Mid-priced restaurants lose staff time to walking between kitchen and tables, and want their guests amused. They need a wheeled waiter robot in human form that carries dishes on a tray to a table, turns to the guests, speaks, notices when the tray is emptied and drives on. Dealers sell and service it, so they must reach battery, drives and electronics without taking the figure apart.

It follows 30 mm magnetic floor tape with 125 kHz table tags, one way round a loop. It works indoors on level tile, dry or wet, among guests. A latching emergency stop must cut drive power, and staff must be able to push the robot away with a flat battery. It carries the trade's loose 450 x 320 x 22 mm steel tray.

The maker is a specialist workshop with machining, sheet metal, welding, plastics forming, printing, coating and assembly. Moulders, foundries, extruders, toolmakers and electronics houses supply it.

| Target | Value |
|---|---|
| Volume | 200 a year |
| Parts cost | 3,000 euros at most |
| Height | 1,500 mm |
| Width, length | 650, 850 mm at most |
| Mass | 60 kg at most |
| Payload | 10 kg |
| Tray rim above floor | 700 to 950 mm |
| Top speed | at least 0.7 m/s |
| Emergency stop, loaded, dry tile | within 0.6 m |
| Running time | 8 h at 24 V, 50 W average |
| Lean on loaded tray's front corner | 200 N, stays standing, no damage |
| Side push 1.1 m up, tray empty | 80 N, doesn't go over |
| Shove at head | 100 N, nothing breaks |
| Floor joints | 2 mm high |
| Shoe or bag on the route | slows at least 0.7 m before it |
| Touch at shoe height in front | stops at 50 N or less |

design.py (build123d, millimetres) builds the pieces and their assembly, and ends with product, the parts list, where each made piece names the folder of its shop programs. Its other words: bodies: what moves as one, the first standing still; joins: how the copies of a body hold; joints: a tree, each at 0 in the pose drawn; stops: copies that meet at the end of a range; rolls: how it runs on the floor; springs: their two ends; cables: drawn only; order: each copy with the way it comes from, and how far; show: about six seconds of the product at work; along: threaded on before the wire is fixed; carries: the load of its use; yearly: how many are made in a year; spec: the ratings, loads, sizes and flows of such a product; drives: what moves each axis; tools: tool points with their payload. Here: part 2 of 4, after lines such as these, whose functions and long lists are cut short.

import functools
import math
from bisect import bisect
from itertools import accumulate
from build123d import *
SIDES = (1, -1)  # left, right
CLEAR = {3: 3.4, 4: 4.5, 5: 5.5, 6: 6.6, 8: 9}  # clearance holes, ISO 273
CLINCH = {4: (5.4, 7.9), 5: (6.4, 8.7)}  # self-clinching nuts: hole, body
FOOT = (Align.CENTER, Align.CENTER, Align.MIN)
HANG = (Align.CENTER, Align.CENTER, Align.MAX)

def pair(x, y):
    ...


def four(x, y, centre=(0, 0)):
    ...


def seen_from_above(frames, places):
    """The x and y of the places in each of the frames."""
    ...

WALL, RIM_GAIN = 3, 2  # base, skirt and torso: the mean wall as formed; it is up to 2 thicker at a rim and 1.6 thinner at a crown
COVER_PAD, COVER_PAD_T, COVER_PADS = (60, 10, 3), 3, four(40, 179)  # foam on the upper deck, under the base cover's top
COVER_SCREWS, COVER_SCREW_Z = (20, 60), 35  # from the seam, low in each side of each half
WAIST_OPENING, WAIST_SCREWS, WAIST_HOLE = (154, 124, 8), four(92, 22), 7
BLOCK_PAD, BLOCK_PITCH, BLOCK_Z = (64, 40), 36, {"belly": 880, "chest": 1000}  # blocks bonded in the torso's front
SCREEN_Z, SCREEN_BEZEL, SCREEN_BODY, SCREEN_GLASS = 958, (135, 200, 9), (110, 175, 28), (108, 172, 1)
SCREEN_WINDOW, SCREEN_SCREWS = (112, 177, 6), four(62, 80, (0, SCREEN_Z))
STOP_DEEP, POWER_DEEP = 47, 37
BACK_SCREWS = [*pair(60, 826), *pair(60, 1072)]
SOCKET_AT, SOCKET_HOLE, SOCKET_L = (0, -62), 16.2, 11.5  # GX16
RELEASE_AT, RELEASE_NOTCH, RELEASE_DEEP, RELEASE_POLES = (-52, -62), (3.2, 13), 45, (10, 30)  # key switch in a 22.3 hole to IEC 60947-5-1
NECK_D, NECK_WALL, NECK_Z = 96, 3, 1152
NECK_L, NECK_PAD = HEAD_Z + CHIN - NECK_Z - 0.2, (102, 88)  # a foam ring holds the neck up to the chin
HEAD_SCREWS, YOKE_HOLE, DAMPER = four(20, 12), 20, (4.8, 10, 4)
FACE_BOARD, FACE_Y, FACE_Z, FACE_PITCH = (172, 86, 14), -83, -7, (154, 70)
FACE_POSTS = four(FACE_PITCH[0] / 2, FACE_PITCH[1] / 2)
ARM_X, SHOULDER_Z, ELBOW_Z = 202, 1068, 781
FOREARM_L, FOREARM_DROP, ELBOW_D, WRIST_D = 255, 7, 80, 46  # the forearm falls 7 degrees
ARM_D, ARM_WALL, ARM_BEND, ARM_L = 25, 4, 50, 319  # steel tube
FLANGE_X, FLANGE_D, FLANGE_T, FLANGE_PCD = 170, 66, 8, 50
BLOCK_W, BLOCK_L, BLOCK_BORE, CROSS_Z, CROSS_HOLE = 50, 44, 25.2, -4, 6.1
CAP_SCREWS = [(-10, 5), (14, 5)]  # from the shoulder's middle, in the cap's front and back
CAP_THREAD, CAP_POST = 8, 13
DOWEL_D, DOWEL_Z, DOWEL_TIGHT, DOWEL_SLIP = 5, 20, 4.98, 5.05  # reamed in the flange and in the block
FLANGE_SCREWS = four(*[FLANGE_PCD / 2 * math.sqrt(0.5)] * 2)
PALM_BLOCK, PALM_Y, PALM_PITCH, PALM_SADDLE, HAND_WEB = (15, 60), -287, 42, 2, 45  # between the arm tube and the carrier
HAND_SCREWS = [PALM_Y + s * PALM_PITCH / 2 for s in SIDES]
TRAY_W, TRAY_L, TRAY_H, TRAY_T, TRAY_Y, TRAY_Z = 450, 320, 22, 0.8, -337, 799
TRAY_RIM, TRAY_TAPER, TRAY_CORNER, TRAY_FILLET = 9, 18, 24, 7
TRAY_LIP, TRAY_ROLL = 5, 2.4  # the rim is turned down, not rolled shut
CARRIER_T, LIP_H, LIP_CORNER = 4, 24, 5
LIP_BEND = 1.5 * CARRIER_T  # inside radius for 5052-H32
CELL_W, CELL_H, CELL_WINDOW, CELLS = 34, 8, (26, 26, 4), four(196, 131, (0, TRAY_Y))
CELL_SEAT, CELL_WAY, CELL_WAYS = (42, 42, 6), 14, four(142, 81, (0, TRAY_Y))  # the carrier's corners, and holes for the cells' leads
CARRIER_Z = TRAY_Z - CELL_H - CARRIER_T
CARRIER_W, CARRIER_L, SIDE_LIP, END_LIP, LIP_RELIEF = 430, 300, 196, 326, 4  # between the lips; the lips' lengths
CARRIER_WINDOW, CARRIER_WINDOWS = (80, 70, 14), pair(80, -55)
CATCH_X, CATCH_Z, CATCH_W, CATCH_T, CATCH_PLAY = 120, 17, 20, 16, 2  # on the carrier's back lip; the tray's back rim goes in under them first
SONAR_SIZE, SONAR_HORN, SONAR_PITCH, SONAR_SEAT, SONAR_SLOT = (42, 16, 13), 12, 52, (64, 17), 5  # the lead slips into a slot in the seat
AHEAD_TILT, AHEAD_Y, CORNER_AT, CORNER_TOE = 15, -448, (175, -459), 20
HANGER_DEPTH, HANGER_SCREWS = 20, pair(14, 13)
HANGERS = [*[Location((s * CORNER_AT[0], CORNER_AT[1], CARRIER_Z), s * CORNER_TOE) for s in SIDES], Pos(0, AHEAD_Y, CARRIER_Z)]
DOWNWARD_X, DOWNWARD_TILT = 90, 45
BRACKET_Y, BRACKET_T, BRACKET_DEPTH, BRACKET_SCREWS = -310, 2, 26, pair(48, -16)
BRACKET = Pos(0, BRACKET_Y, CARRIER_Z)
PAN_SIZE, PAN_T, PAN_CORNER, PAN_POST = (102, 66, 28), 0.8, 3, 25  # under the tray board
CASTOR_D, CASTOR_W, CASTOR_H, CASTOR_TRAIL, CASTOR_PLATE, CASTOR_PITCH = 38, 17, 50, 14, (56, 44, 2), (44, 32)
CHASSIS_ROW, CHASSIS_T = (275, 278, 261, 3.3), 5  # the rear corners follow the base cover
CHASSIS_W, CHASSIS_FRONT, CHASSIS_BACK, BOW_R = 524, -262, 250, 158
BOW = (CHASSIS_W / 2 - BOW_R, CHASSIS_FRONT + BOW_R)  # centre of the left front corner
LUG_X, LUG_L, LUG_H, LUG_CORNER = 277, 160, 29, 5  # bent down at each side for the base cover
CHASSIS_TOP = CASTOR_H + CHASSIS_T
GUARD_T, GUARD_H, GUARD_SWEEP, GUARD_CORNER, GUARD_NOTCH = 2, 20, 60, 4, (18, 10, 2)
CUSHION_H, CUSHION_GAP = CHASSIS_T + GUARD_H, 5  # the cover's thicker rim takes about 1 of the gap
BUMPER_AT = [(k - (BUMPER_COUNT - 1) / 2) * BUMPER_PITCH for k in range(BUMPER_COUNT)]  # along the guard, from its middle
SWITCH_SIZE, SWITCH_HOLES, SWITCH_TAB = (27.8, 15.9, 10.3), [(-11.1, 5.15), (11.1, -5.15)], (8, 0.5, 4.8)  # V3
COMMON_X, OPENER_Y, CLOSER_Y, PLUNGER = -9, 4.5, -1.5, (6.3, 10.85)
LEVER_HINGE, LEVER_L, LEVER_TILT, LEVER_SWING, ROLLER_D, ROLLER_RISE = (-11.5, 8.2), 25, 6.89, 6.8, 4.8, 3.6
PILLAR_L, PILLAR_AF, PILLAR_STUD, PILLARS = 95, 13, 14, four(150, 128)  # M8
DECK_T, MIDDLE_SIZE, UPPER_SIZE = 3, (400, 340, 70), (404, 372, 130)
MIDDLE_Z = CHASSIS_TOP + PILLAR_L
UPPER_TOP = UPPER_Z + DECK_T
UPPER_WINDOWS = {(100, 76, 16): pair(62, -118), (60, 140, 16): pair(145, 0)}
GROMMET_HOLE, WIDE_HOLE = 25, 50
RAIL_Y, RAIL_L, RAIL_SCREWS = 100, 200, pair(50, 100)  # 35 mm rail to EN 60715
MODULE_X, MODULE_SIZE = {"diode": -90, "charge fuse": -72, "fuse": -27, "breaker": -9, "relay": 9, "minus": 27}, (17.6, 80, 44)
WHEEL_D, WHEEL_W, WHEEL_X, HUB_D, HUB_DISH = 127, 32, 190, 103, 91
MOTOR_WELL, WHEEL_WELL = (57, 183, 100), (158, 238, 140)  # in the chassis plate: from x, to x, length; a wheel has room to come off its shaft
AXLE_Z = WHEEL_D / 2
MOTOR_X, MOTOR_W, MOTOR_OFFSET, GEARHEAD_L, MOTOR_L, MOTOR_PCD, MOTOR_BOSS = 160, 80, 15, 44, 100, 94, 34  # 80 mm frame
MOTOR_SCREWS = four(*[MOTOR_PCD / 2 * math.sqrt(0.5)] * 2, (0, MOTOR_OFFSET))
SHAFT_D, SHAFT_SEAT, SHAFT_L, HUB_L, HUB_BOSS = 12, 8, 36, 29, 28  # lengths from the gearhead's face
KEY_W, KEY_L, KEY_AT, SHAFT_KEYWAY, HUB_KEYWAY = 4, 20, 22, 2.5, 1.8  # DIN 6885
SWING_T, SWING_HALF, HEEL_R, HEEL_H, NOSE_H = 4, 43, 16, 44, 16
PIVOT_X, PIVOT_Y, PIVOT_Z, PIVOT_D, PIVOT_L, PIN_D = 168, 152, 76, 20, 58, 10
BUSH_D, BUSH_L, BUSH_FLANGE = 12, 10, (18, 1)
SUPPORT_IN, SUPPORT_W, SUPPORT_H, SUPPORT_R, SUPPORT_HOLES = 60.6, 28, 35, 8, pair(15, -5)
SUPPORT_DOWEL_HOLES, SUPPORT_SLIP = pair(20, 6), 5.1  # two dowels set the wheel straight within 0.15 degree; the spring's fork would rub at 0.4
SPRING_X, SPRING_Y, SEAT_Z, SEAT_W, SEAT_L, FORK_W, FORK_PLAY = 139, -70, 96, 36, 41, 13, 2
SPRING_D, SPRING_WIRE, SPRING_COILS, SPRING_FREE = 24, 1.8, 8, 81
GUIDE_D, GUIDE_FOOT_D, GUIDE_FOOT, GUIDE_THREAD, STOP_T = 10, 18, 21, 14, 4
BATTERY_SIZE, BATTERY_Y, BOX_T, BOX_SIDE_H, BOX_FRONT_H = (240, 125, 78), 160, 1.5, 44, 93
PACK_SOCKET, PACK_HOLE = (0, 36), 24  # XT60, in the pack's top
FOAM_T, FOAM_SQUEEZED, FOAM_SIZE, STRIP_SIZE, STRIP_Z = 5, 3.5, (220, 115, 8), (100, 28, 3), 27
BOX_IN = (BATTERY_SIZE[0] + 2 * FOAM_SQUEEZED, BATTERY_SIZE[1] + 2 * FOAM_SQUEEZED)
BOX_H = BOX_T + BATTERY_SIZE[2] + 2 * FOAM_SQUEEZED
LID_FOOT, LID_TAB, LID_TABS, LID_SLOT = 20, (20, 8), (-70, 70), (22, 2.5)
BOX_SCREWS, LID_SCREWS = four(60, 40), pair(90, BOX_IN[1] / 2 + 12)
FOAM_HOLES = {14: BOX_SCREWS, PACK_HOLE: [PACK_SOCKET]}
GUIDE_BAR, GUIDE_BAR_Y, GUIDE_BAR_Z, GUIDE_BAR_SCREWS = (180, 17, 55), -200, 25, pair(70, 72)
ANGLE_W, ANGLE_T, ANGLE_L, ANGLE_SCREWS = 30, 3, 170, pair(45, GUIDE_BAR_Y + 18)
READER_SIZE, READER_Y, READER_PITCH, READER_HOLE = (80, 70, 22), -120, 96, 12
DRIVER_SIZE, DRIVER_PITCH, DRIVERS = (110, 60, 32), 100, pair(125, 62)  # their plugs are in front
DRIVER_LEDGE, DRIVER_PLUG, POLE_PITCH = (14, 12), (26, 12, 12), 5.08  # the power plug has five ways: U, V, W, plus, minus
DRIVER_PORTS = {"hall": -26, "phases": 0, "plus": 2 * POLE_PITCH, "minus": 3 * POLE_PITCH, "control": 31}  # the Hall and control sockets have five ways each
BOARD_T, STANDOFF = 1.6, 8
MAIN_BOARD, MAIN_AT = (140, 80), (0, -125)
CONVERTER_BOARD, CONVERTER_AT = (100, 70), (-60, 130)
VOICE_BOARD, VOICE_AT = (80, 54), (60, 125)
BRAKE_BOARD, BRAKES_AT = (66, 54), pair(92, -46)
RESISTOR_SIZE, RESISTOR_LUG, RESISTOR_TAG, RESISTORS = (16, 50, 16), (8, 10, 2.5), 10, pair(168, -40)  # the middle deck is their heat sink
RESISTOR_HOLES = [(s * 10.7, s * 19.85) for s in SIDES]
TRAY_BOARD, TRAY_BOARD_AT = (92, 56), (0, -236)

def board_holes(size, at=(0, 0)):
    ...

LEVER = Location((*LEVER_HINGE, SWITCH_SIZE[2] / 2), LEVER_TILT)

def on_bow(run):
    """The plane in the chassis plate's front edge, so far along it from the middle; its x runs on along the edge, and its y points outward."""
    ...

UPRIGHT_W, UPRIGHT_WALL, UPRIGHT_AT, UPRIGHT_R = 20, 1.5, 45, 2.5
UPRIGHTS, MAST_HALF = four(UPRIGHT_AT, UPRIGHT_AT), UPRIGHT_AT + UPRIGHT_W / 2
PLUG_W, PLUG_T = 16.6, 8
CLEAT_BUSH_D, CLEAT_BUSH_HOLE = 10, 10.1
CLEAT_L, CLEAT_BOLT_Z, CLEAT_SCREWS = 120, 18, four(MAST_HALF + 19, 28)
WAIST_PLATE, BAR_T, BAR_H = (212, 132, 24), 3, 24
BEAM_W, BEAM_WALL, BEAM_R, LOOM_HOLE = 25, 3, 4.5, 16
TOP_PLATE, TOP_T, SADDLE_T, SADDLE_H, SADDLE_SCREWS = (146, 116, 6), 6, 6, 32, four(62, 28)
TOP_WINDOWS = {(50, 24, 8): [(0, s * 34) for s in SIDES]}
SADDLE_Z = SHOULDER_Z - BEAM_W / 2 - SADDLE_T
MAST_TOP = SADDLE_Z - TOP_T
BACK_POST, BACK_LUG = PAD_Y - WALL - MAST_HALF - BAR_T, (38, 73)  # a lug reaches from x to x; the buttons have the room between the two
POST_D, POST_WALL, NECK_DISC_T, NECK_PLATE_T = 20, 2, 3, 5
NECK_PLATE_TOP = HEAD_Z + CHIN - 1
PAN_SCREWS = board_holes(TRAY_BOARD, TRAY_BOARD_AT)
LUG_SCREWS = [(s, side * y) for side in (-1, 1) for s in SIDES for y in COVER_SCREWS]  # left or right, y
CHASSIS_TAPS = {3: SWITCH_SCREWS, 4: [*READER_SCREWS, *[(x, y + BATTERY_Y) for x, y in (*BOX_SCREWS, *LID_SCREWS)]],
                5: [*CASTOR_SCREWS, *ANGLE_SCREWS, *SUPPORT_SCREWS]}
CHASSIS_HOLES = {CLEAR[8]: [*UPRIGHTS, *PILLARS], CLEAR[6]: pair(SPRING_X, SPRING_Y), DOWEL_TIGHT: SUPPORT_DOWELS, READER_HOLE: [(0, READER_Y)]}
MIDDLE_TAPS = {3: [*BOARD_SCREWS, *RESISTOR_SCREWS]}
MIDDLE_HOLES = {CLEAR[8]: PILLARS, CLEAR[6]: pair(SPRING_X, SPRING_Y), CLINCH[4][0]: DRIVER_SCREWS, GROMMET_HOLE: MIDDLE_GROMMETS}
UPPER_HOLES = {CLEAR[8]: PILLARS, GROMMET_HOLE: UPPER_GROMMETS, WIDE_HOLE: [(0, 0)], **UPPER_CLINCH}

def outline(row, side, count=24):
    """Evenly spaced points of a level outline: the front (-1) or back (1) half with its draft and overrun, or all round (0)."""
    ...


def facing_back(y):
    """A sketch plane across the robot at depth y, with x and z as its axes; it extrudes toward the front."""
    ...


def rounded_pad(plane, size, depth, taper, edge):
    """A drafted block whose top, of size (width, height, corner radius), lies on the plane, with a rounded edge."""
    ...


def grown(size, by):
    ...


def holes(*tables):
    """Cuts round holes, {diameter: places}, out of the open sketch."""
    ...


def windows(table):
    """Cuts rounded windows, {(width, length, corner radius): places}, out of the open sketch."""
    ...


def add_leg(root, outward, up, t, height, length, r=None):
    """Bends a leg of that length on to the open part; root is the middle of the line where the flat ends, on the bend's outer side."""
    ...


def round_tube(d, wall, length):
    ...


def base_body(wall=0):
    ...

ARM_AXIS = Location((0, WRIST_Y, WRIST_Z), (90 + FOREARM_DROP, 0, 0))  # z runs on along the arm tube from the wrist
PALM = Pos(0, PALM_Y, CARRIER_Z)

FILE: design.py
def make_palm_block():
    """Sits in a saddle on the arm tube and bears the carrier, so that the screws clamp metal only."""
    tube = PALM.inverse() * ARM_AXIS
    with BuildPart() as block:
        with BuildSketch():
            Rectangle(*PALM_BLOCK)
            holes({CLEAR[5]: [(0, y - PALM_Y) for y in HAND_SCREWS]})
        extrude(amount=-2 * ARM_D)
        split(bisect_by=Plane(tube * Rot(-90, 0, 0)).offset(ARM_D / 2 - PALM_SADDLE))
        with Locations(tube):
            Cylinder(ARM_D / 2, FOREARM_L, mode=Mode.SUBTRACT)
    return block.part


def arm_holes():
    """Where the carrier's screws enter the arm tube, from the elbow."""
    drop = math.radians(FOREARM_DROP)
    return [(0, y, y * math.tan(drop) + ARM_D / 2 / math.cos(drop)) for y in HAND_SCREWS]


def make_arm_tube():
    top, drop = SHOULDER_Z + BLOCK_W / 2 - ELBOW_Z, math.radians(FOREARM_DROP)
    with BuildPart() as tube:
        with BuildLine(Plane.YZ):
            FilletPolyline((0, top), (0, 0), (-ARM_L * math.cos(drop), -ARM_L * math.sin(drop)), radius=ARM_BEND)
        with BuildSketch(Plane.XY.offset(top)):
            Circle(ARM_D / 2)
            Circle(ARM_D / 2 - ARM_WALL, mode=Mode.SUBTRACT)
        sweep()
        with Locations((0, 0, SHOULDER_Z - ELBOW_Z + CROSS_Z)):
            Cylinder(CROSS_HOLE / 2, 2 * ARM_D, rotation=(90, 0, 0), mode=Mode.SUBTRACT)
        with Locations(*arm_holes()):
            Cylinder(2.5, 4 * ARM_WALL, mode=Mode.SUBTRACT)
    return tube.part


def make_shoulder_block():
    """Holds the arm tube, which is its z axis."""
    seat = FLANGE_X + FLANGE_T - ARM_X
    with BuildPart() as block:
        with Locations((seat, 0, 0)):
            Box(BLOCK_L, BLOCK_W, BLOCK_W, align=(Align.MIN, Align.CENTER, Align.CENTER))
        Cylinder(BLOCK_BORE / 2, BLOCK_W, mode=Mode.SUBTRACT)
        chamfer(block.edges().filter_by(GeomType.CIRCLE).sort_by(Axis.Z)[0], 0.8)
        with BuildSketch(Plane.YZ.offset(seat)):
            with Locations(*FLANGE_SCREWS):
                Circle(CLEAR[6] / 2)
        extrude(amount=BLOCK_L, mode=Mode.SUBTRACT)
        with Locations(Plane.YZ.offset(seat)):
            with Locations((0, DOWEL_Z)):
                Cylinder(DOWEL_SLIP / 2, -seat, align=FOOT, mode=Mode.SUBTRACT)
        with Locations((0, 0, CROSS_Z)):  # clear on one side of the tube, M6 on the other
            Cylinder(3, BLOCK_W, rotation=(90, 0, 0), mode=Mode.SUBTRACT)
            Cylinder(CLEAR[6] / 2, BLOCK_W, rotation=(90, 0, 0), align=FOOT, mode=Mode.SUBTRACT)
        for side in SIDES:  # M4 for the cap's posts
            with Locations(*[Plane((x, side * BLOCK_W / 2, z), z_dir=(0, side, 0)) for x, z in CAP_SCREWS]):
                Cylinder(2, CAP_THREAD, align=HANG, mode=Mode.SUBTRACT)
                Cylinder(1.65, CAP_THREAD + 3, align=HANG, mode=Mode.SUBTRACT)
    return block.part


def tray_pan(inset, rise=0):
    """The tray's hollow as a solid, inset from its outer face, and rise higher than the rim."""
    lean = math.radians(TRAY_TAPER)
    mouth = (TRAY_W - 2 * TRAY_RIM, TRAY_L - 2 * TRAY_RIM, TRAY_CORNER)
    floor = grown(mouth, -(TRAY_H - inset) * math.tan(lean) - inset / math.cos(lean))
    return rounded_pad(Plane((0, 0, inset), x_dir=(1, 0, 0), z_dir=(0, 0, -1)), floor, TRAY_H - inset + rise, TRAY_TAPER, TRAY_FILLET - inset)


def tray_side(inset):
    """All that lies under the tray's lower (inset 0) or upper face; its flanks run on below the rim."""
    lean, level = math.radians(TRAY_TAPER), TRAY_H - TRAY_T + inset
    crest = grown((TRAY_W, TRAY_L, TRAY_CORNER + TRAY_RIM), -(level - TRAY_H + TRAY_LIP) * math.tan(lean) - (TRAY_T - inset) / math.cos(lean))
    with BuildPart() as under:
        add(rounded_pad(Plane.XY.offset(level), crest, level + 10, TRAY_TAPER, TRAY_ROLL + inset))
        add(tray_pan(inset, 5), mode=Mode.SUBTRACT)
        fillet(under.faces().filter_by(Plane.XY).sort_by(Axis.Z)[-1].inner_wires()[0].edges(), TRAY_ROLL + inset)
    return under.part


def make_tray():
    with BuildPart() as tray:
        add(tray_side(TRAY_T))
        add(tray_side(0), mode=Mode.SUBTRACT)
        with BuildSketch(Plane.XY.offset(TRAY_H - TRAY_LIP)):
            Rectangle(2 * TRAY_W, 2 * TRAY_L)
            RectangleRounded(TRAY_W - TRAY_RIM, TRAY_L - TRAY_RIM, TRAY_CORNER + TRAY_RIM / 2, mode=Mode.SUBTRACT)
        extrude(amount=-2 * TRAY_H, mode=Mode.SUBTRACT)
    return tray.part


CARRIER_SCREWS = [p for y in HAND_SCREWS for p in pair(ARM_X, y - TRAY_Y)]
SENSOR_SCREWS = [*seen_from_above(HANGERS, HANGER_SCREWS), *seen_from_above([BRACKET], BRACKET_SCREWS)]


def carrier_taps():
    return {m: [(x, y - TRAY_Y) for x, y in places] for m, places in ((4, SENSOR_SCREWS), (3, PAN_SCREWS))}


def carrier_lips():
    """Root, outward way and length of each lip."""
    return [lip for s in SIDES for lip in (((s * (CARRIER_W / 2 - LIP_BEND), 0), (s, 0), SIDE_LIP), ((0, s * (CARRIER_L / 2 - LIP_BEND)), (0, s), END_LIP))]


def carrier_plan():
    flat_w, flat_l, cells = CARRIER_W - 2 * LIP_BEND, CARRIER_L - 2 * LIP_BEND, [(x, y - TRAY_Y) for x, y in CELLS]
    with BuildSketch() as plan:
        Rectangle(flat_w - 2 * LIP_RELIEF, flat_l - 2 * LIP_RELIEF)
        Rectangle(flat_w, SIDE_LIP)
        Rectangle(END_LIP, flat_l)
        with Locations(*cells):
            RectangleRounded(*CELL_SEAT)
        fillet([v for v in plan.vertices() if min(abs(flat_w / 2 - LIP_RELIEF - abs(v.X)), abs(flat_l / 2 - LIP_RELIEF - abs(v.Y))) < 0.1], CARRIER_T)
        windows({CELL_WINDOW: cells, CARRIER_WINDOW: CARRIER_WINDOWS})
        holes(carrier_taps(), {CLEAR[5]: CARRIER_SCREWS, CELL_WAY: [(x, y - TRAY_Y) for x, y in CELL_WAYS]})
    return plan.sketch


def make_tray_carrier():
    """Aluminium sheet on both palm blocks, with a seat for a scale cell at each corner and four lips that keep the tray in place."""
    with BuildPart() as carrier:
        extrude(carrier_plan(), amount=CARRIER_T, dir=(0, 0, 1))
        for root, outward, length in carrier_lips():
            add_leg((*root, 0), (*outward, 0), (0, 0, 1), CARRIER_T, LIP_H, length, LIP_BEND)
        fillet(carrier.edges().group_by(Axis.Z)[-1].group_by(SortBy.LENGTH)[0], LIP_CORNER)
        with Locations(*[(s * CATCH_X, CARRIER_L / 2, CATCH_Z) for s in SIDES]):  # M4 for the tray's catches
            Cylinder(2, 4 * CARRIER_T, rotation=(90, 0, 0), mode=Mode.SUBTRACT)
    return carrier.part


def make_tray_catch():
    """Screwed on the carrier's back lip, and drawn from the carrier's middle; it reaches over the tray's rim with play."""
    lip, roof = CARRIER_L / 2 + CARRIER_T, TRAY_Z + TRAY_H - CARRIER_Z + CATCH_PLAY
    back, throat, tip = lip + CATCH_T, TRAY_L / 2 + 3, TRAY_L / 2 - 8
    with BuildPart() as catch:
        with BuildSketch(Plane.YZ) as section:
            Polygon((lip, 11), (back, 11), (back, roof + 5), (tip, roof + 5), (tip, roof), (throat, roof), (throat, LIP_H), (lip, LIP_H), align=None)
            fillet(section.vertices().group_by(Axis.Y)[-1], 2)
        extrude(amount=CATCH_W / 2, both=True)
        with Locations((0, lip, CATCH_Z)):
            Cylinder(CLEAR[4] / 2, 3 * CATCH_T, rotation=(90, 0, 0), mode=Mode.SUBTRACT)
    return catch.part


# A sonar's seat is bent down from a sheet under z = 0: the middle of the line where the bend begins, its way along y, and its angle
HANGER_SEATS, BRACKET_SEATS = [((0, 2 * BRACKET_T), -1, 90 + AHEAD_TILT)], [(root, 1, DOWNWARD_TILT) for root in pair(DOWNWARD_X, 0)]


def sonar_place(root, way, angle):
    """Where a sonar's back lies on its seat; it looks along z."""
    t = BRACKET_T
    return Pos(*root, -2 * t) * Rot(-way * angle, 0, 0) * Pos(0, way * SONAR_SEAT[1] / 2, (3 - way) * t / 2) * Rot(90 + 90 * way, 0, 0)


SONARS = [*[hanger * sonar_place(*HANGER_SEATS[0]) for hanger in HANGERS], *[BRACKET * sonar_place(*seat) for seat in BRACKET_SEATS]]


def sonar_holder(plan, seats):
    t, (length, width) = BRACKET_T, SONAR_SEAT
    with BuildPart() as holder:
        extrude(plan, amount=t, dir=(0, 0, -1))
        for (x, y), way, angle in seats:
            with BuildSketch(facing_back(y)):
                with Locations((x, -t / 2)):
                    Rectangle(length, t)
            revolve(axis=Axis((0, y, -2 * t), (-way, 0, 0)), revolution_arc=angle)
            with BuildSketch(sonar_place((x, y), way, angle)) as ear:
                Rectangle(length, width)
                fillet(ear.vertices().group_by(Axis.Y)[0], LIP_CORNER)
                holes({3: pair(SONAR_PITCH / 2, 0)})
                with Locations((0, -width / 2)):
                    SlotCenterToCenter(width, SONAR_SLOT, rotation=90, mode=Mode.SUBTRACT)
            extrude(amount=-t)
    return holder.part


def hanger_plan():
    with BuildSketch() as plan:
        with Locations((0, HANGER_DEPTH)):
            Rectangle(SONAR_SEAT[0], HANGER_DEPTH - 2 * BRACKET_T, align=(Align.CENTER, Align.MAX))
        fillet(plan.vertices().group_by(Axis.Y)[-1], LIP_CORNER)
        holes({CLEAR[4]: HANGER_SCREWS})
    return plan.sketch


def make_sonar_hanger():
    """Holds one sonar under the carrier's front edge."""
    return sonar_holder(hanger_plan(), HANGER_SEATS)


def bracket_plan():
    with BuildSketch() as plan:
        Rectangle(2 * DOWNWARD_X + SONAR_SEAT[0], BRACKET_DEPTH, align=(Align.CENTER, Align.MAX))
        fillet(plan.vertices().group_by(Axis.Y)[0], LIP_CORNER)
        holes({CLEAR[4]: BRACKET_SCREWS})
    return plan.sketch


def make_sensor_bracket():
    """Hangs under the carrier's middle, with two slanting ears behind and nothing in front of them."""
    return sonar_holder(bracket_plan(), BRACKET_SEATS)


PAN_FLAT = (PAN_SIZE[0] - 4 * PAN_T, PAN_SIZE[1] - 4 * PAN_T)
PAN_WALLS = [wall for s in SIDES for wall in (((s * PAN_FLAT[0] / 2, 0), (s, 0), PAN_FLAT[1] - 4), ((0, s * PAN_FLAT[1] / 2), (0, s), PAN_FLAT[0] - 4))]


def pan_plan():
    with BuildSketch() as plan:
        Rectangle(PAN_FLAT[0], PAN_WALLS[0][2])
        Rectangle(PAN_WALLS[1][2], PAN_FLAT[1])
        holes({CLEAR[3]: board_holes(TRAY_BOARD)})
    return plan.sketch


def make_board_pan():
    """Covers the tray board from below."""
    with BuildPart() as pan:
        extrude(pan_plan(), amount=PAN_T, dir=(0, 0, 1))
        for root, outward, length in PAN_WALLS:
            add_leg((*root, 0), (*outward, 0), (0, 0, 1), PAN_T, PAN_SIZE[2], length)
        fillet(pan.edges().group_by(Axis.Z)[-1].group_by(SortBy.LENGTH)[0], PAN_CORNER)
    return pan.part


# ================================================================ Chassis

LUG_ROOT = LUG_X - 2 * CHASSIS_T


def chassis_plan():
    with BuildSketch() as plan:
        add(Face(Wire([Edge.make_spline(outline((0, *CHASSIS_ROW), 0, 60), periodic=True)])))
        with BuildSketch(mode=Mode.PRIVATE) as blank:
            with Locations((0, CHASSIS_FRONT)):
                Rectangle(CHASSIS_W, CHASSIS_BACK - CHASSIS_FRONT, align=(Align.CENTER, Align.MIN))
            fillet(blank.vertices().group_by(Axis.Y)[0], BOW_R)
        add(blank.sketch, mode=Mode.INTERSECT)
        Rectangle(2 * LUG_ROOT, LUG_L)
        fillet([v for v in plan.vertices() if abs(abs(v.Y) - LUG_L / 2) < 0.1 and abs(v.X) < LUG_ROOT - 1], 3)
        windows({(GUIDE_BAR[0] + 8, GUIDE_BAR[1] + 8, 3): [(0, GUIDE_BAR_Y - GUIDE_BAR[1] / 2)]})
        with BuildSketch(mode=Mode.PRIVATE) as wells:
            for inner, outer, length in (MOTOR_WELL, WHEEL_WELL):
                with Locations(*pair((inner + outer) / 2, 0)):
                    Rectangle(outer - inner, length)
            fillet(wells.vertices(), 8)
        add(wells.sketch, mode=Mode.SUBTRACT)
        holes(CHASSIS_TAPS, CHASSIS_HOLES)
    return plan.sketch


def make_chassis_plate():
    with BuildPart() as plate:
        extrude(chassis_plan(), amount=CHASSIS_T, dir=(0, 0, 1))
        for s in SIDES:
            add_leg((s * LUG_ROOT, 0, CHASSIS_T), (s, 0, 0), (0, 0, -1), CHASSIS_T, LUG_H, LUG_L)
        fillet(plate.edges().group_by(Axis.Z)[0].group_by(SortBy.LENGTH)[0], LUG_CORNER)
        with Locations(*[(s * LUG_X, y, COVER_SCREW_Z - CASTOR_H) for s, y in LUG_SCREWS]):
            Cylinder(2, 4 * CHASSIS_T, rotation=(0, 90, 0), mode=Mode.SUBTRACT)
    return plate.part


def bow_band(inner, outer):
    """The band along the chassis plate's front edge, between two distances outside it."""
    with BuildSketch() as band:
        with BuildLine():
            near, far = [CenterArc(BOW, BOW_R + by, -90, GUARD_SWEEP, mode=Mode.PRIVATE) for by in (inner, outer)]
            add([near, far])
            Polyline(near @ 0, (0, CHASSIS_FRONT - inner), (0, CHASSIS_FRONT - outer), far @ 0)
            Line(near @ 1, far @ 1)
        make_face()
        mirror(about=Plane.YZ)
    return band.sketch


def make_bumper_guard():
    """Stands flush on the chassis plate's front edge, stitch welded from behind; the switches' rollers pass its notches."""
    width, height, corner = GUARD_NOTCH
    with BuildPart() as guard:
        extrude(bow_band(-GUARD_T, 0), amount=GUARD_H, dir=(0, 0, 1))
        fillet(guard.edges().group_by(Axis.Z)[-1].group_by(SortBy.LENGTH)[0], GUARD_CORNER)
        with BuildSketch(*[on_bow(run) * Rot(90, 0, 0) for run in BUMPER_AT]):
            RectangleRounded(width, 2 * height, corner)
        extrude(amount=2 * GUARD_T, both=True, mode=Mode.SUBTRACT)
    return guard.part


def make_bumper_cushion():
    """Closed-cell foam, bonded in the front base cover; it follows the cover's wall at its own middle height."""
    with BuildPart() as cushion:
        with BuildSketch():
            add(bow_band(CUSHION_GAP, BOW_R / 2))
            add((Pos(0, 0, -CASTOR_H - CUSHION_H / 2) * base_body(WALL)).intersect(Plane.XY).faces(), mode=Mode.INTERSECT)
        extrude(amount=CUSHION_H, dir=(0, 0, 1))
    return cushion.part


def upright_holes(play):
    with Locations(*UPRIGHTS):
        RectangleRounded(UPRIGHT_W + play, UPRIGHT_W + play, UPRIGHT_R - 0.5, mode=Mode.SUBTRACT)


def make_middle_deck():
    with BuildPart() as deck:
        with BuildSketch():
            RectangleRounded(*MIDDLE_SIZE)
            upright_holes(2)
            holes(MIDDLE_TAPS, MIDDLE_HOLES)
        extrude(amount=DECK_T)
    return deck.part


def make_upper_deck():
    with BuildPart() as deck:
        with BuildSketch():
            RectangleRounded(*UPPER_SIZE)
            upright_holes(2)
            holes(UPPER_HOLES)
            windows(UPPER_WINDOWS)
        extrude(amount=DECK_T)
    return deck.part


def tapped_end(plane):
    """A blind M6 hole in the open part, going down from the plane."""
    with Locations(plane):
        Cylinder(3, GUIDE_THREAD, align=HANG, mode=Mode.SUBTRACT)
        Cylinder(2.5, GUIDE_THREAD + 3, align=HANG, mode=Mode.SUBTRACT)


def make_spring_guide():
    """Stands between the chassis plate and the middle deck; its foot carries the lower stop. With its spring and both stops it slides in and out as a strut."""
    with BuildPart() as guide:
        Cylinder(GUIDE_FOOT_D / 2, GUIDE_FOOT, align=FOOT)
        Cylinder(GUIDE_D / 2, PILLAR_L, align=FOOT)
        chamfer(guide.edges().filter_by(GeomType.CIRCLE).sort_by(Axis.Z)[-1], 0.5)
        tapped_end(Plane.XY.offset(PILLAR_L))
        tapped_end(Plane((0, 0, 0), z_dir=(0, 0, -1)))
    return guide.part


def make_stop_washer():
    with BuildPart() as washer:
        with BuildSketch():
            Circle(GUIDE_FOOT_D / 2 + 2)
            Circle(GUIDE_D / 2 - 0.15, mode=Mode.SUBTRACT)  # it grips the guide
        extrude(amount=STOP_T)
    return washer.part


def make_suspension_spring():
    with BuildPart() as spring:
        with BuildSketch():
            Circle(SPRING_D / 2)
            Circle(SPRING_D / 2 - SPRING_WIRE, mode=Mode.SUBTRACT)
        extrude(amount=MIDDLE_Z - SEAT_Z)
    return spring.part


def swing_arm_plan():
    """The flat of the swing arm up to the bend of the spring seat: x runs back and y up from the axle."""
    low, high, pivot = MOTOR_OFFSET - SWING_HALF, MOTOR_OFFSET + SWING_HALF, (PIVOT_Y, PIVOT_Z - AXLE_Z)
    belly, heel, bend, nose = pivot[1] - HEEL_R, PIVOT_Y + HEEL_R, SEAT_Z - AXLE_Z - 2 * SWING_T, SPRING_Y - SEAT_W / 2
    relief = nose + SEAT_W
    with BuildSketch() as plan:
        Polygon((-SWING_HALF, low), (SWING_HALF, low), (SWING_HALF, belly + 5), (heel, belly), (heel, belly + HEEL_H), (SWING_HALF, high), (-SWING_HALF, high),
                (-SWING_HALF, bend - 5), (relief, bend - 5), (relief, bend), (nose, bend), (nose, bend - NOSE_H), (-SWING_HALF, bend - NOSE_H), align=None)
        fillet([v for v in plan.vertices() if abs(v.Y - bend) > 6], 6)
        fillet([v for v in plan.vertices() if abs(v.Y - bend + 5) < 0.1], 3)
        holes({MOTOR_BOSS + 0.3: [(0, 0)], CLEAR[5]: MOTOR_SCREWS, PIVOT_D + 0.3: [pivot]})
    return plan.sketch


def make_left_swing_arm():
    """The gear motor's face lies on z = 0; the spring seat is bent toward it."""
    seat, reach = SEAT_Z - AXLE_Z, MOTOR_X - SPRING_X
    with BuildPart() as arm:
        extrude(swing_arm_plan(), amount=SWING_T, dir=(0, 0, 1))
        add_leg((SPRING_Y, seat - 2 * SWING_T, SWING_T), (0, 1, 0), (0, 0, -1), SWING_T, SEAT_L, SEAT_W)
        with BuildSketch(Plane.XZ.offset(-seat)):  # the spring stands on a fork that is open to the front
            with Locations((SPRING_Y + FORK_PLAY - SEAT_W / 2, -reach)):
                SlotCenterToCenter(SEAT_W, FORK_W)
        extrude(amount=SWING_T, mode=Mode.SUBTRACT)
    return arm.part


def make_right_swing_arm():
    with BuildPart() as arm:
        add(make_left_swing_arm().mirror(Plane.XY))
    return arm.part


def make_pivot_tube():
    with BuildPart() as tube:
        Cylinder(PIVOT_D / 2, PIVOT_L)
        Cylinder(BUSH_D / 2, PIVOT_L, mode=Mode.SUBTRACT)  # H7 for the bushes
        chamfer(tube.edges().filter_by(GeomType.CIRCLE), 0.4)
    return tube.part


PIN_GRIP = SUPPORT_IN + 2 * SWING_T + 0.4
PIN_HEAD, PIN_SHANK, PIN_GROOVE, PIN_CHAMFER, PIN_L = (16, 3), PIN_D - 0.05, (8, 1.05), 0.8, PIN_GRIP + 4


def make_pivot_pin():
    """Its head bears on z = 0; the groove takes a DIN 6799 clip."""
    with BuildPart() as pin:
        Cylinder(PIN_HEAD[0] / 2, PIN_HEAD[1], align=HANG)
        Cylinder(PIN_SHANK / 2, PIN_L, align=FOOT)
        chamfer(pin.edges().filter_by(GeomType.CIRCLE).sort_by(Axis.Z)[-1], PIN_CHAMFER)
        with BuildSketch(Plane.XY.offset(PIN_GRIP)):
            Circle(PIN_D)
            Circle(PIN_GROOVE[0] / 2, mode=Mode.SUBTRACT)
        extrude(amount=PIN_GROOVE[1], mode=Mode.SUBTRACT)
    return pin.part


def make_pivot_support():
    t, flat, rise = SWING_T, SUPPORT_IN - 2 * SWING_T, PIVOT_Z - CHASSIS_TOP
    with BuildPart() as support:
        with BuildSketch():
            Rectangle(flat, SUPPORT_W)
            holes({CLEAR[5]: SUPPORT_HOLES, SUPPORT_SLIP: SUPPORT_DOWEL_HOLES})
        extrude(amount=t)
        for s in SIDES:
            add_leg((s * flat / 2, 0, 0), (s, 0, 0), (0, 0, 1), t, SUPPORT_H, SUPPORT_W)
        fillet(support.edges().filter_by(Axis.X).group_by(Axis.Z)[-1], SUPPORT_R)
        with Locations((0, 0, rise)):  # reamed in line
            Cylinder(PIN_D / 2, 2 * SUPPORT_IN, rotation=(0, 90, 0), mode=Mode.SUBTRACT)
    return support.part


BOX_WALLS = (BOX_IN[0] - 10, BOX_IN[1] - 10)  # the walls' lengths; the corners stay open
BOX_FLAT = (BOX_IN[0] / 2 - BOX_T, BOX_IN[1] / 2 - BOX_T)  # from the middle to the bends


def box_plan():
    with BuildSketch() as plan:
        Rectangle(2 * BOX_FLAT[0], BOX_WALLS[1])
        Rectangle(BOX_WALLS[0], 2 * BOX_FLAT[1])
        holes({CLEAR[4]: BOX_SCREWS})
    return plan.sketch


def make_battery_box():
    """Open to the back, where the pack slides in; its front wall has slots for the lid's tabs."""
    with BuildPart() as box:
        extrude(box_plan(), amount=BOX_T, dir=(0, 0, 1))
        add_leg((0, -BOX_FLAT[1], 0), (0, -1, 0), (0, 0, 1), BOX_T, BOX_FRONT_H, BOX_WALLS[0])
        for s in SIDES:
            add_leg((s * BOX_FLAT[0], 0, 0), (s, 0, 0), (0, 0, 1), BOX_T, BOX_SIDE_H, BOX_WALLS[1])
        with BuildSketch(facing_back(-BOX_IN[1] / 2)):
            with Locations(*[(x, BOX_H + BOX_T - LID_SLOT[1] / 2) for x in LID_TABS]):
                Rectangle(*LID_SLOT)
        extrude(amount=BOX_T, mode=Mode.SUBTRACT)
    return box.part


def lid_plan():
    with BuildSketch() as plan:
        Rectangle(BOX_WALLS[0], 2 * BOX_FLAT[1])
        with Locations(*[(x, -BOX_FLAT[1]) for x in LID_TABS]):
            RectangleRounded(LID_TAB[0], 2 * LID_TAB[1], 4)
        holes({PACK_HOLE: [PACK_SOCKET]})
    return plan.sketch


def make_battery_lid():
    """Hooks in the box's front wall and closes its back; its foot is screwed to the chassis plate."""
    t = BOX_T
    with BuildPart() as lid:
        extrude(Pos(0, 0, BOX_H) * lid_plan(), amount=t, dir=(0, 0, 1))
        add_leg((0, BOX_FLAT[1], BOX_H + t), (0, 1, 0), (0, 0, -1), t, BOX_H - t, BOX_WALLS[0])
        add_leg((0, BOX_IN[1] / 2, 2 * t), (0, 0, -1), (0, 1, 0), t, LID_FOOT, BOX_WALLS[0])
        with Locations(*LID_SCREWS):
            Cylinder(CLEAR[4] / 2, 4 * t, mode=Mode.SUBTRACT)
    return lid.part


def make_battery_pad():
    with BuildPart() as pad:
        with BuildSketch():
            RectangleRounded(*FOAM_SIZE)
            holes(FOAM_HOLES)
        extrude(amount=FOAM_T)
    return pad.part


def make_battery_strip():
    with BuildPart() as strip:
        with BuildSketch():
            RectangleRounded(*STRIP_SIZE)
        extrude(amount=FOAM_T)
    return strip.part


def make_cover_pad():
    with BuildPart() as pad:
        with BuildSketch():
            RectangleRounded(*COVER_PAD)
        extrude(amount=COVER_PAD_T)
    return pad.part


def angle_bar(length, foot_holes, leg_holes):
    """Aluminium angle along x with its corner on that axis; holes are {diameter: places}, (x, y) in the foot and (x, z) in the leg."""
    with BuildPart() as angle:
        with BuildSketch(Plane.YZ):
            Rectangle(ANGLE_W, ANGLE_T, align=(Align.MIN, Align.MIN))
            Rectangle(ANGLE_T, ANGLE_W, align=(Align.MIN, Align.MIN))
        extrude(amount=length / 2, both=True)
        for plane, table in ((Plane.XY, foot_holes), (Plane.XZ, leg_holes)):
            with BuildSketch(plane):
                for d, places in table.items():
                    with Locations(*places):
                        Circle(d / 2)
            extrude(amount=ANGLE_T, both=True, mode=Mode.SUBTRACT)
    return angle.part


GUIDE_ANGLE_HOLES = ({CLEAR[5]: [(x, y - GUIDE_BAR_Y) for x, y in ANGLE_SCREWS]}, {CLEAR[4]: [(x, z - CHASSIS_TOP) for x, z in GUIDE_BAR_SCREWS]})
CLEAT_HOLES = ({CLEAR[6]: pair(CLEAT_SCREWS[-1][1], CLEAT_SCREWS[0][0] - MAST_HALF)}, {CLEAR[6]: pair(UPRIGHT_AT, CLEAT_BOLT_Z)})


def make_guide_bar_angle():
    return angle_bar(ANGLE_L, *GUIDE_ANGLE_HOLES)


def make_mast_cleat():
    return angle_bar(CLEAT_L, *CLEAT_HOLES)


# ================================================================ Mast and shoulder beam, MIG welded

def square_tube(width, wall, radius):
    with BuildSketch() as tube:
        RectangleRounded(width, width, radius)
        RectangleRounded(width - 2 * wall, width - 2 * wall, radius - wall, mode=Mode.SUBTRACT)
    return tube.sketch


def make_upright():
    with BuildPart() as upright:
        extrude(square_tube(UPRIGHT_W, UPRIGHT_WALL, UPRIGHT_R), amount=MAST_TOP - CHASSIS_TOP)
        with Locations((0, 0, UPPER_TOP + CLEAT_BOLT_Z - CHASSIS_TOP)):
            Cylinder(CLEAT_BUSH_HOLE / 2, 2 * UPRIGHT_W, rotation=(0, 90, 0), mode=Mode.SUBTRACT)
    return upright.part


def make_cleat_bush():
    """Welded through the upright, and tapped M5 for the cleat's bolt."""
    return round_tube(CLEAT_BUSH_D, (CLEAT_BUSH_D - 5) / 2, UPRIGHT_W)


def make_upright_plug():
    with BuildPart() as plug:
        with BuildSketch():
            RectangleRounded(PLUG_W, PLUG_W, 2)
            holes({8: [(0, 0)]})
        extrude(amount=PLUG_T)
    return plug.part

def make_waist_plate():
    with BuildPart() as plate:
        with BuildSketch():
            RectangleRounded(*WAIST_PLATE)
            upright_holes(0.2)
            holes({CLINCH[5][0]: WAIST_SCREWS, WIDE_HOLE: [(0, 0)]})
        extrude(amount=BAR_T)
    return plate.part


def make_top_plate():
    with BuildPart() as plate:
        with BuildSketch():
            RectangleRounded(*TOP_PLATE)
            holes({6: SADDLE_SCREWS, GROMMET_HOLE: [(0, 0)]})
            windows(TOP_WINDOWS)
        extrude(amount=TOP_T)
    return plate.part


def make_front_bar():
    with BuildPart() as bar:
        with BuildSketch():
            RectangleRounded(2 * MAST_HALF - 10, BAR_H, 3)
            holes({CLEAR[4]: pair(BLOCK_PITCH / 2, 0)})
        extrude(amount=BAR_T)
    return bar.part


def make_back_lug():
    with BuildPart() as lug:
        with BuildSketch():
            with Locations((sum(BACK_LUG) / 2, 0)):
                RectangleRounded(BACK_LUG[1] - BACK_LUG[0], BAR_H, 3)
            holes({CLINCH[4][0]: [(BACK_SCREWS[0][0], 0)]})
        extrude(amount=BAR_T)
    return lug.part


SADDLE_FLAT = (-42, MAST_HALF + BAR_T - 2 * SADDLE_T)  # from its front edge to the bend


def saddle_plan():
    with BuildSketch() as plan:
        with Locations((0, SADDLE_FLAT[0])):
            Rectangle(TOP_PLATE[0], SADDLE_FLAT[1] - SADDLE_FLAT[0], align=(Align.CENTER, Align.MIN))
        fillet(plan.vertices().group_by(Axis.Y)[0], TOP_PLATE[2])
        holes({CLEAR[6]: SADDLE_SCREWS, LOOM_HOLE + 4: [(0, 0)]})  # room for the head of the cable bush
    return plan.sketch


def make_beam_saddle():
    """Bolts the beam on the mast; its flange carries the upper posts of the torso's back."""
    with BuildPart() as saddle:
        extrude(saddle_plan(), amount=SADDLE_T, dir=(0, 0, 1))
        add_leg((0, SADDLE_FLAT[1], 0), (0, 1, 0), (0, 0, 1), SADDLE_T, SADDLE_H, TOP_PLATE[0])
        with Locations(*[(x, MAST_HALF, z - SADDLE_Z) for x, z in BACK_SCREWS[2:]]):
            Cylinder(2, 4 * SADDLE_T, rotation=(90, 0, 0), mode=Mode.SUBTRACT)
    return saddle.part


def make_shoulder_beam():
    with BuildPart() as beam:
        extrude(Plane.YZ * square_tube(BEAM_W, BEAM_WALL, BEAM_R), amount=FLANGE_X, both=True)
        Cylinder(LOOM_HOLE / 2, 2 * BEAM_W, mode=Mode.SUBTRACT)
    return beam.part


def make_shoulder_flange():
    with BuildPart() as flange:
        with BuildSketch():
            Circle(FLANGE_D / 2)
            holes({6: FLANGE_SCREWS, DOWEL_TIGHT: [(0, DOWEL_Z)]})
        extrude(amount=FLANGE_T)
    return flange.part


POST_L = NECK_PLATE_TOP - NECK_PLATE_T - SHOULDER_Z - BEAM_W / 2


def make_neck_post():
    return round_tube(POST_D, POST_WALL, POST_L)


def make_neck_disc():
    """The neck stands on it, on its pad."""
    with BuildPart() as disc:
        with BuildSketch():
            Circle(NECK_PAD[0] / 2)
            holes({POST_D + 0.3: [(0, 0)]})
            with PolarLocations(29, 4, 45):
                Circle(10, mode=Mode.SUBTRACT)
        extrude(amount=NECK_DISC_T)
    return disc.part


def make_neck_plate():
    """Centres the neck and carries the head."""
    with BuildPart() as plate:
        with BuildSketch():
            Circle(NECK_D / 2 - NECK_WALL - 0.4)
            holes({5: HEAD_SCREWS, LOOM_HOLE: [(0, 0)]})
        extrude(amount=NECK_PLATE_T)
    return plate.part


# ================================================================ Circuit boards, bare

def bare_board(size, corner, mounting):
    with BuildPart() as board:
        with BuildSketch():
            RectangleRounded(size[0], size[1], corner)
            holes({3.2: mounting})
        extrude(amount=BOARD_T)
    return board.part


def make_main_board():
    return bare_board(MAIN_BOARD, 3, board_holes(MAIN_BOARD))


def make_converter_board():
    return bare_board(CONVERTER_BOARD, 3, board_holes(CONVERTER_BOARD))


def make_voice_board():
    return bare_board(VOICE_BOARD, 3, board_holes(VOICE_BOARD))


def make_brake_board():
    return bare_board(BRAKE_BOARD, 3, board_holes(BRAKE_BOARD))


def make_tray_board():
    return bare_board(TRAY_BOARD, 3, board_holes(TRAY_BOARD))


def make_face_board():
    return bare_board(FACE_BOARD, FACE_BOARD[2], FACE_POSTS)


# ================================================================ Bought units

def make_gear_motor():
    """Brushless motor with a spur gearhead. The face is z = 0, the shaft's axis z, and y is up."""
    with BuildPart() as motor:
        with BuildSketch():
            with Locations((0, MOTOR_OFFSET)):
                RectangleRounded(MOTOR_W, MOTOR_W, 6)
        extrude(amount=-GEARHEAD_L - 8)  # gearhead and motor flange
        with Locations((0, MOTOR_OFFSET, -GEARHEAD_L)):
            Box(MOTOR_W + 2, MOTOR_W + 2, 0.8, mode=Mode.SUBTRACT)
            Box(MOTOR_W - 6, MOTOR_W - 6, 0.8)
            Cylinder(MOTOR_W / 2 - 2, MOTOR_L - GEARHEAD_L, align=HANG)
        fillet(motor.edges().sort_by(Axis.Z)[0], 4)
        with Locations((0, MOTOR_OFFSET + MOTOR_W / 2 - 2, 90 - MOTOR_X)):  # outlet of the phase and Hall leads
            Box(14, 8, 22)
        Cylinder(MOTOR_BOSS / 2, SWING_T, align=FOOT)
        chamfer(motor.edges().sort_by(Axis.Z)[-1], 0.5)
        Cylinder(7.55, 60, mode=Mode.SUBTRACT)
        with Locations(*MOTOR_SCREWS):
            Cylinder(2.5, 12, align=HANG, mode=Mode.SUBTRACT)
    return motor.part


def make_gear_motor_shaft():
    with BuildPart() as shaft:
        with Locations((0, 0, SHAFT_SEAT)):
            Cylinder(7.5, SHAFT_SEAT + 29.9, align=HANG)
        Cylinder(SHAFT_D / 2 - 0.005, SHAFT_L, align=FOOT)
        chamfer(shaft.edges().sort_by(Axis.Z)[-1], 0.5)
        with BuildSketch(Plane.YZ.offset(SHAFT_D / 2 - SHAFT_KEYWAY)):
            with Locations((0, KEY_AT)):
                SlotOverall(KEY_L, KEY_W, rotation=90)
        extrude(amount=KEY_W, mode=Mode.SUBTRACT)
        with Locations((0, 0, SHAFT_L)):
            Cylinder(2.5, 12, align=HANG, mode=Mode.SUBTRACT)
    return shaft.part


HUB_RIM = WHEEL_X - WHEEL_W / 2 - MOTOR_X - SHAFT_SEAT  # from the hub's seat to the tyre


def make_wheel_hub():
    """Along z from the face that seats on the shaft's shoulder; the end screw lies in its dish."""
    dish = HUB_DISH / 2
    with BuildPart() as hub:
        with BuildSketch(Plane.XZ):
            Polygon((SHAFT_D / 2, 0), (HUB_BOSS / 2, 0), (HUB_BOSS / 2, HUB_RIM), (HUB_D / 2, HUB_RIM), (HUB_D / 2, HUB_RIM + WHEEL_W),
                    (dish, HUB_RIM + WHEEL_W), (dish, HUB_L), (SHAFT_D / 2, HUB_L), align=None)
        revolve(axis=Axis.Z)
        chamfer(hub.edges().filter_by(GeomType.CIRCLE).group_by(Axis.Z)[0], 0.5)
        with BuildSketch():
            Rectangle(SHAFT_D / 2 + HUB_KEYWAY, KEY_W, align=(Align.MIN, Align.CENTER))
        extrude(amount=HUB_L, mode=Mode.SUBTRACT)
    return hub.part


def make_tyre():
    with BuildPart() as tyre:
        Cylinder(WHEEL_D / 2, WHEEL_W)
        fillet(tyre.edges().filter_by(GeomType.CIRCLE), 6)
        Cylinder(HUB_D / 2, WHEEL_W, mode=Mode.SUBTRACT)
    return tyre.part


def make_wheel_key():
    with BuildPart() as key:
        with BuildSketch(Plane.YZ):
            SlotOverall(KEY_L, KEY_W, rotation=90)
        extrude(amount=KEY_W)
    return key.part


def make_pivot_bush():
    with BuildPart() as bush:
        Cylinder(BUSH_FLANGE[0] / 2, BUSH_FLANGE[1], align=FOOT)
        Cylinder(BUSH_D / 2 + 0.02, BUSH_L - BUSH_FLANGE[1], align=HANG)  # oversize as sold, for an H7 bore
        Cylinder(PIN_D / 2 + 0.02, 2 * BUSH_L, mode=Mode.SUBTRACT)
    return bush.part


def make_bumper_switch():
    length, height, thick = SWITCH_SIZE
    with BuildPart() as switch:
        with BuildSketch():
            RectangleRounded(length, height, 1)
            holes({3.1: SWITCH_HOLES})
        extrude(amount=thick)
        with Locations(*[(*LEVER_HINGE, z) for z in (1.2, thick - 1.2)]):  # ears for the lever's pin
            Box(3, 1.9, 2.4)
        with Locations((0, 0, thick)):
            Box(14, 8, 0.5, mode=Mode.SUBTRACT)
        with Locations((0, 0, thick / 2)):
            with Locations(LEVER_HINGE):
                Cylinder(0.8, thick - 2, mode=Mode.SUBTRACT)
            with Locations((PLUNGER[0], height / 2)):
                Cylinder(2, 12, rotation=(90, 0, 0), mode=Mode.SUBTRACT)
            with Locations(Location((COMMON_X, -height / 2, 0), -90), (length / 2, OPENER_Y), (length / 2, CLOSER_Y)):
                Box(*SWITCH_TAB, align=(Align.MIN, Align.CENTER, Align.CENTER))
                with Locations((SWITCH_TAB[0] - 3, 0)):
                    Cylinder(0.8, 1, rotation=(90, 0, 0), mode=Mode.SUBTRACT)
    return switch.part


def make_bumper_switch_lever():
    with BuildPart() as lever:
        with Locations(LEVER):
            Cylinder(0.7, SWITCH_SIZE[2] - 2.2)
            with Locations((LEVER_L / 2, 0.65)):
                Box(LEVER_L, 0.5, 4.4)
            with Locations(*[(LEVER_L, 2.1, s * 1.95) for s in SIDES]):
                Box(3, 3.4, 0.5)
            with Locations((LEVER_L, ROLLER_RISE)):
                Cylinder(ROLLER_D / 2, 3.2)
                Cylinder(0.8, 5)
        with Locations(Plane((*PLUNGER, SWITCH_SIZE[2] / 2), z_dir=(0, 1, 0))):
            Cylinder(1.5, 4, align=HANG)
    return lever.part


def make_castor_plate():
    with BuildPart() as plate:
        with BuildSketch():
            RectangleRounded(*CASTOR_PLATE[:2], 5)
            holes({CLEAR[5]: four(CASTOR_PITCH[0] / 2, CASTOR_PITCH[1] / 2)})
        extrude(amount=-CASTOR_PLATE[2])
        with Locations((0, 0, -CASTOR_PLATE[2])):  # upper ball race, king pin and its head
            Cone(14, 12, 3, align=HANG)
            Cylinder(3, 7.2, align=HANG)
        with Locations((0, 0, -9.1)):
            Cylinder(5, 1.2, align=HANG)
    return plate.part


def make_castor_fork():
    axle = CASTOR_D / 2 - CASTOR_H
    with BuildPart() as fork:
        with BuildSketch(Plane.YZ):
            with Locations((CASTOR_TRAIL, axle)):
                Circle(6)
            with Locations((0, -9)):
                Rectangle(26, 4)
            make_hull()
        extrude(amount=CASTOR_W / 2 + 3, both=True)
        with Locations((0, 0, -9)):
            Box(CASTOR_W + 2, 60, CASTOR_H, align=HANG, mode=Mode.SUBTRACT)
        with Locations((0, 0, -7)):  # lower ball race
            Cone(15, 14, 1.9, align=FOOT)
        Cylinder(3.05, 19, mode=Mode.SUBTRACT)
        with Locations((0, CASTOR_TRAIL, axle)):
            Cylinder(2.5, CASTOR_W + 9, rotation=(0, 90, 0))
    return fork.part


def make_castor_wheel():
    with BuildPart() as wheel:
        Cylinder(CASTOR_D / 2, CASTOR_W)
        fillet(wheel.edges().filter_by(GeomType.CIRCLE), 3)
        Cylinder(6, CASTOR_W + 1.6)
        Cylinder(2.55, 2 * CASTOR_W, mode=Mode.SUBTRACT)
    return wheel.part


def make_battery():
    with BuildPart() as battery:
        Box(*BATTERY_SIZE, align=FOOT)
        fillet(battery.edges(), 4)
        with Locations((*PACK_SOCKET, BATTERY_SIZE[2])):
            Box(16, 8, 8, align=HANG, mode=Mode.SUBTRACT)
    return battery.part


def make_motor_driver():
    length, width, height = DRIVER_SIZE
    with BuildPart() as driver:
        with BuildSketch():
            RectangleRounded(length, width, 3)
            holes({CLEAR[4]: pair(DRIVER_PITCH / 2, 0)})
        extrude(amount=3)
        Box(length - 24, width, height, align=FOOT)
        with Locations((0, (width + DRIVER_LEDGE[0]) / 2, DRIVER_LEDGE[1])):  # the sockets face up: JST PH for the Hall sensors, XH for control
            Box(length - 24, *DRIVER_LEDGE, align=HANG)
            for port, size in (("hall", (12, 4.5)), ("control", (15, 5.8))):
                with Locations((DRIVER_PORTS[port], 0)):
                    Box(*size, 6, align=HANG, mode=Mode.SUBTRACT)
        with Locations((0, 0, height)):  # fins
            with GridLocations(8, 0, 10, 1):
                Box(5, width, 7, align=HANG, mode=Mode.SUBTRACT)
    return driver.part


def make_driver_plug():
    """Pluggable screw terminals, which are wired on the bench."""
    with BuildPart() as block:
        with Locations((POLE_PITCH, (DRIVER_SIZE[1] + DRIVER_LEDGE[0]) / 2, DRIVER_LEDGE[1] + DRIVER_PLUG[2])):
            Box(*DRIVER_PLUG, align=HANG)
            with GridLocations(POLE_PITCH, 0, 5, 1):
                Box(3, 3, 2, mode=Mode.SUBTRACT)
                with Locations((0, DRIVER_PLUG[1] / 2, -5)):
                    Cylinder(1.8, 3, rotation=(90, 0, 0), mode=Mode.SUBTRACT)
    return block.part


def make_brake_resistor():
    """Wire-wound, in a finned aluminium case along y that seats on z = 0, with a solder tag at each end."""
    width, length, height = RESISTOR_SIZE
    with BuildPart() as resistor:
        Box(*RESISTOR_SIZE, align=FOOT)
        with Locations(*[(s * width / 2, 0, z) for s in SIDES for z in (7, 10, 13)]):
            Box(3, length, 1.4, mode=Mode.SUBTRACT)
        with Locations(*[(s * width / 2, 0, RESISTOR_LUG[2]) for s in SIDES]):  # the fins end short of the screws' heads
            Box(1, length, height, align=FOOT, mode=Mode.SUBTRACT)
        with Locations(*RESISTOR_HOLES):
            Box(*RESISTOR_LUG, align=FOOT)
            Cylinder(1.6, RESISTOR_LUG[2], align=FOOT, mode=Mode.SUBTRACT)
        with Locations((0, 0, height / 2)):
            Box(1, length + 2 * RESISTOR_TAG, 4)
    return resistor.part


def make_guide_bar():
    """Magnetic tape sensor; its origin is the middle of its lower rear edge."""
    with BuildPart() as bar:
        Box(*GUIDE_BAR, align=(Align.CENTER, Align.MAX, Align.MIN))
        fillet(bar.edges().filter_by(Axis.Y), 4)
        with Locations(*[(x, 0, z - GUIDE_BAR_Z) for x, z in GUIDE_BAR_SCREWS]):
            Cylinder(CLEAR[4] / 2, 3 * GUIDE_BAR[1], rotation=(90, 0, 0), mode=Mode.SUBTRACT)
    return bar.part


def make_tag_reader():
    with BuildPart() as reader:
        with BuildSketch():
            RectangleRounded(READER_PITCH + 14, 24, 5)
            holes({CLEAR[4]: pair(READER_PITCH / 2, 0)})
        extrude(amount=-4)
        with BuildSketch():
            RectangleRounded(*READER_SIZE[:2], 6)
        extrude(amount=-READER_SIZE[2])
    return reader.part


def make_din_rail():
    with BuildPart() as rail:
        with BuildSketch(Plane.YZ):
            Polygon((0, 0), (13.5, 0), (13.5, 6.5), (17.5, 6.5), (17.5, 7.5), (12.5, 7.5), (12.5, 1), (0, 1), align=None)
            mirror(about=Plane.YZ)
        extrude(amount=RAIL_L / 2, both=True)
        with Locations(*[(x, 0) for x, _ in RAIL_SCREWS]):
            Cylinder(CLEAR[4] / 2, 4, mode=Mode.SUBTRACT)
    return rail.part


def rail_module(nose, lever=0):
    """A device of one pitch to DIN 43880 that clips on the rail; z = 0 is the rail's underside."""
    width, length, shoulder = MODULE_SIZE
    with BuildPart() as module:
        with Locations((0, 0, 3)):
            Box(width, length, shoulder + 4.5, align=FOOT)
            Box(width, 45, shoulder + 4.5 + nose, align=FOOT)
            Box(width, 35 - 2 * 0.6, 4.5, align=FOOT, mode=Mode.SUBTRACT)  # barbs under the rail's lips
        with Locations((0, 0, 6.5)):
            Box(width, 35, 1, align=FOOT, mode=Mode.SUBTRACT)
        with Locations((0, 0, shoulder + 7.5)):  # terminal screws
            with GridLocations(0, 63, 1, 2):
                Cylinder(3.5, 12, mode=Mode.SUBTRACT)
            if lever:
                with Locations((0, 6, nose)):
                    Box(width - 6, 7, lever, align=FOOT)
    return module.part


def make_fuse_holder():
    return rail_module(12, 3)


def make_breaker():
    return rail_module(18, 10)


def make_motor_relay():
    return rail_module(15)


def make_charge_diode():
    return rail_module(8)


def make_minus_terminal():
    return rail_module(2)


def make_touch_screen():
    """Its bezel lies on z = 0, and its case goes through the shell."""
    with BuildPart() as screen:
        with BuildSketch():
            RectangleRounded(*SCREEN_BEZEL[:2], 8)
        extrude(amount=SCREEN_BEZEL[2])
        fillet(screen.edges().group_by(Axis.Z)[-1], 2)
        with BuildSketch():
            RectangleRounded(*SCREEN_BODY[:2], 6)
        extrude(amount=-SCREEN_BODY[2])
        with Locations((0, 0, SCREEN_BEZEL[2])):
            Box(SCREEN_GLASS[0] + 2.4, SCREEN_GLASS[1] + 2.4, SCREEN_GLASS[2], align=HANG, mode=Mode.SUBTRACT)
        with Locations(*[(x, z - SCREEN_Z) for x, z in SCREEN_SCREWS]):
            Cylinder(1.5, 6.5, align=FOOT, mode=Mode.SUBTRACT)
    return screen.part


def make_screen_glass():
    with BuildPart() as glass:
        Box(*SCREEN_GLASS, align=HANG)
    return glass.part


def make_stop_button():
    """Collar on z = 0, with its M22 barrel and contact block behind the shell."""
    with BuildPart() as button:
        Cylinder(14.75, 11, align=FOOT)
        Cylinder(11, 20, align=HANG)
        with Locations((0, 0, -20)):
            Box(15, 15, STOP_DEEP - 20, align=HANG)
        with Locations((0, 0, -2)):
            Cylinder(7.05, 13, align=FOOT, mode=Mode.SUBTRACT)
    return button.part


def make_stop_mushroom():
    with BuildPart() as mushroom:
        with Locations((0, 0, 39)):
            Cylinder(20, 19, align=HANG)
        fillet(mushroom.edges().sort_by(Axis.Z)[-1], 11)
        with Locations((0, 0, 3)):
            Cylinder(7, 18, align=FOOT)
    return mushroom.part


def make_power_button():
    with BuildPart() as button:
        Cone(11, 10, 2, align=FOOT)
        Cylinder(9.5, 16, align=HANG)
        Cylinder(8, POWER_DEEP, align=HANG)
        with Locations((0, 0, -6.5)):
            Cylinder(7.3, 10, align=FOOT, mode=Mode.SUBTRACT)
    return button.part


def make_power_button_cap():
    with BuildPart() as cap:
        with Locations((0, 0, -4)):
            Cylinder(7.25, 6.3, align=FOOT)
    return cap.part


def make_release_switch():
    """Bezel on z = 0, with its M22 barrel through the panel and a lug in the hole's notch."""
    with BuildPart() as head:
        Cylinder(15, 9, align=FOOT)
        chamfer(head.edges().group_by(Axis.Z)[-1], 1.5)
        Cylinder(11, 16, align=HANG)
        with Locations((0, 11.5)):
            Box(3, 2.4, 1.6, align=HANG)
        with Locations((0, 0, 2)):
            Cylinder(9.65, 7, align=FOOT, mode=Mode.SUBTRACT)
        with Locations((0, 0, -2)):
            Cylinder(8, 14, align=HANG, mode=Mode.SUBTRACT)
        with Locations((0, 10, -13)):  # keyway for the contacts' carrier
            Box(3.1, 6, 3, align=HANG, mode=Mode.SUBTRACT)
    return head.part


def make_release_lock():
    """As it stands for driving, the only place where the key comes out; the staff keep the key."""
    with BuildPart() as lock:
        with Locations((0, 0, 2)):
            Cylinder(9.5, 8.5, align=FOOT)
        chamfer(lock.edges().group_by(Axis.Z)[-1], 0.6)
        with Locations((0, 0, 4)):
            Box(2, 8, 7, align=FOOT, mode=Mode.SUBTRACT)
    return lock.part


def make_release_contacts():
    """Three blocks on a carrier that clamps on the barrel."""
    with BuildPart() as contacts:
        with Locations((0, 0, -12)):
            Box(30, 34, 8, align=HANG)
            Cylinder(11.05, 4, align=HANG, mode=Mode.SUBTRACT)
        with Locations((0, 10, -13.2)):
            Box(3, 4, 3, align=HANG)
        with Locations((0, 0, -RELEASE_DEEP)):
            with GridLocations(RELEASE_POLES[0], 0, 3, 1):
                Box(RELEASE_POLES[0] - 0.2, 40, RELEASE_DEEP - 20, align=FOOT)
            with GridLocations(*RELEASE_POLES, 3, 2):  # terminal screws
                Cylinder(3.3, 2, align=FOOT, mode=Mode.SUBTRACT)
    return contacts.part


def make_charging_socket():
    """GX16: its flange lies behind z = 0, and the plug comes from +z."""
    with BuildPart() as socket:
        Cylinder(9.5, 2.5, align=HANG)
        Cylinder(7, 12, align=HANG)
        Cylinder(8, SOCKET_L, align=FOOT)
        with Locations((0, 0, 2)):
            Cylinder(6.6, 10, align=FOOT, mode=Mode.SUBTRACT)
            with PolarLocations(3.8, 3, 90):
                Cylinder(1, 7, align=FOOT)
    return socket.part


def make_socket_cap():
    """Pushes over the socket's thread; its floor lies on z = 0. Its strap is left off"""
    with BuildPart() as cap:
        with Locations((0, 0, 2)):
            Cylinder(10, 8, align=HANG)
        fillet(cap.edges().sort_by(Axis.Z)[-1], 1.5)
        Cylinder(7.85, 6, align=HANG, mode=Mode.SUBTRACT)
    return cap.part
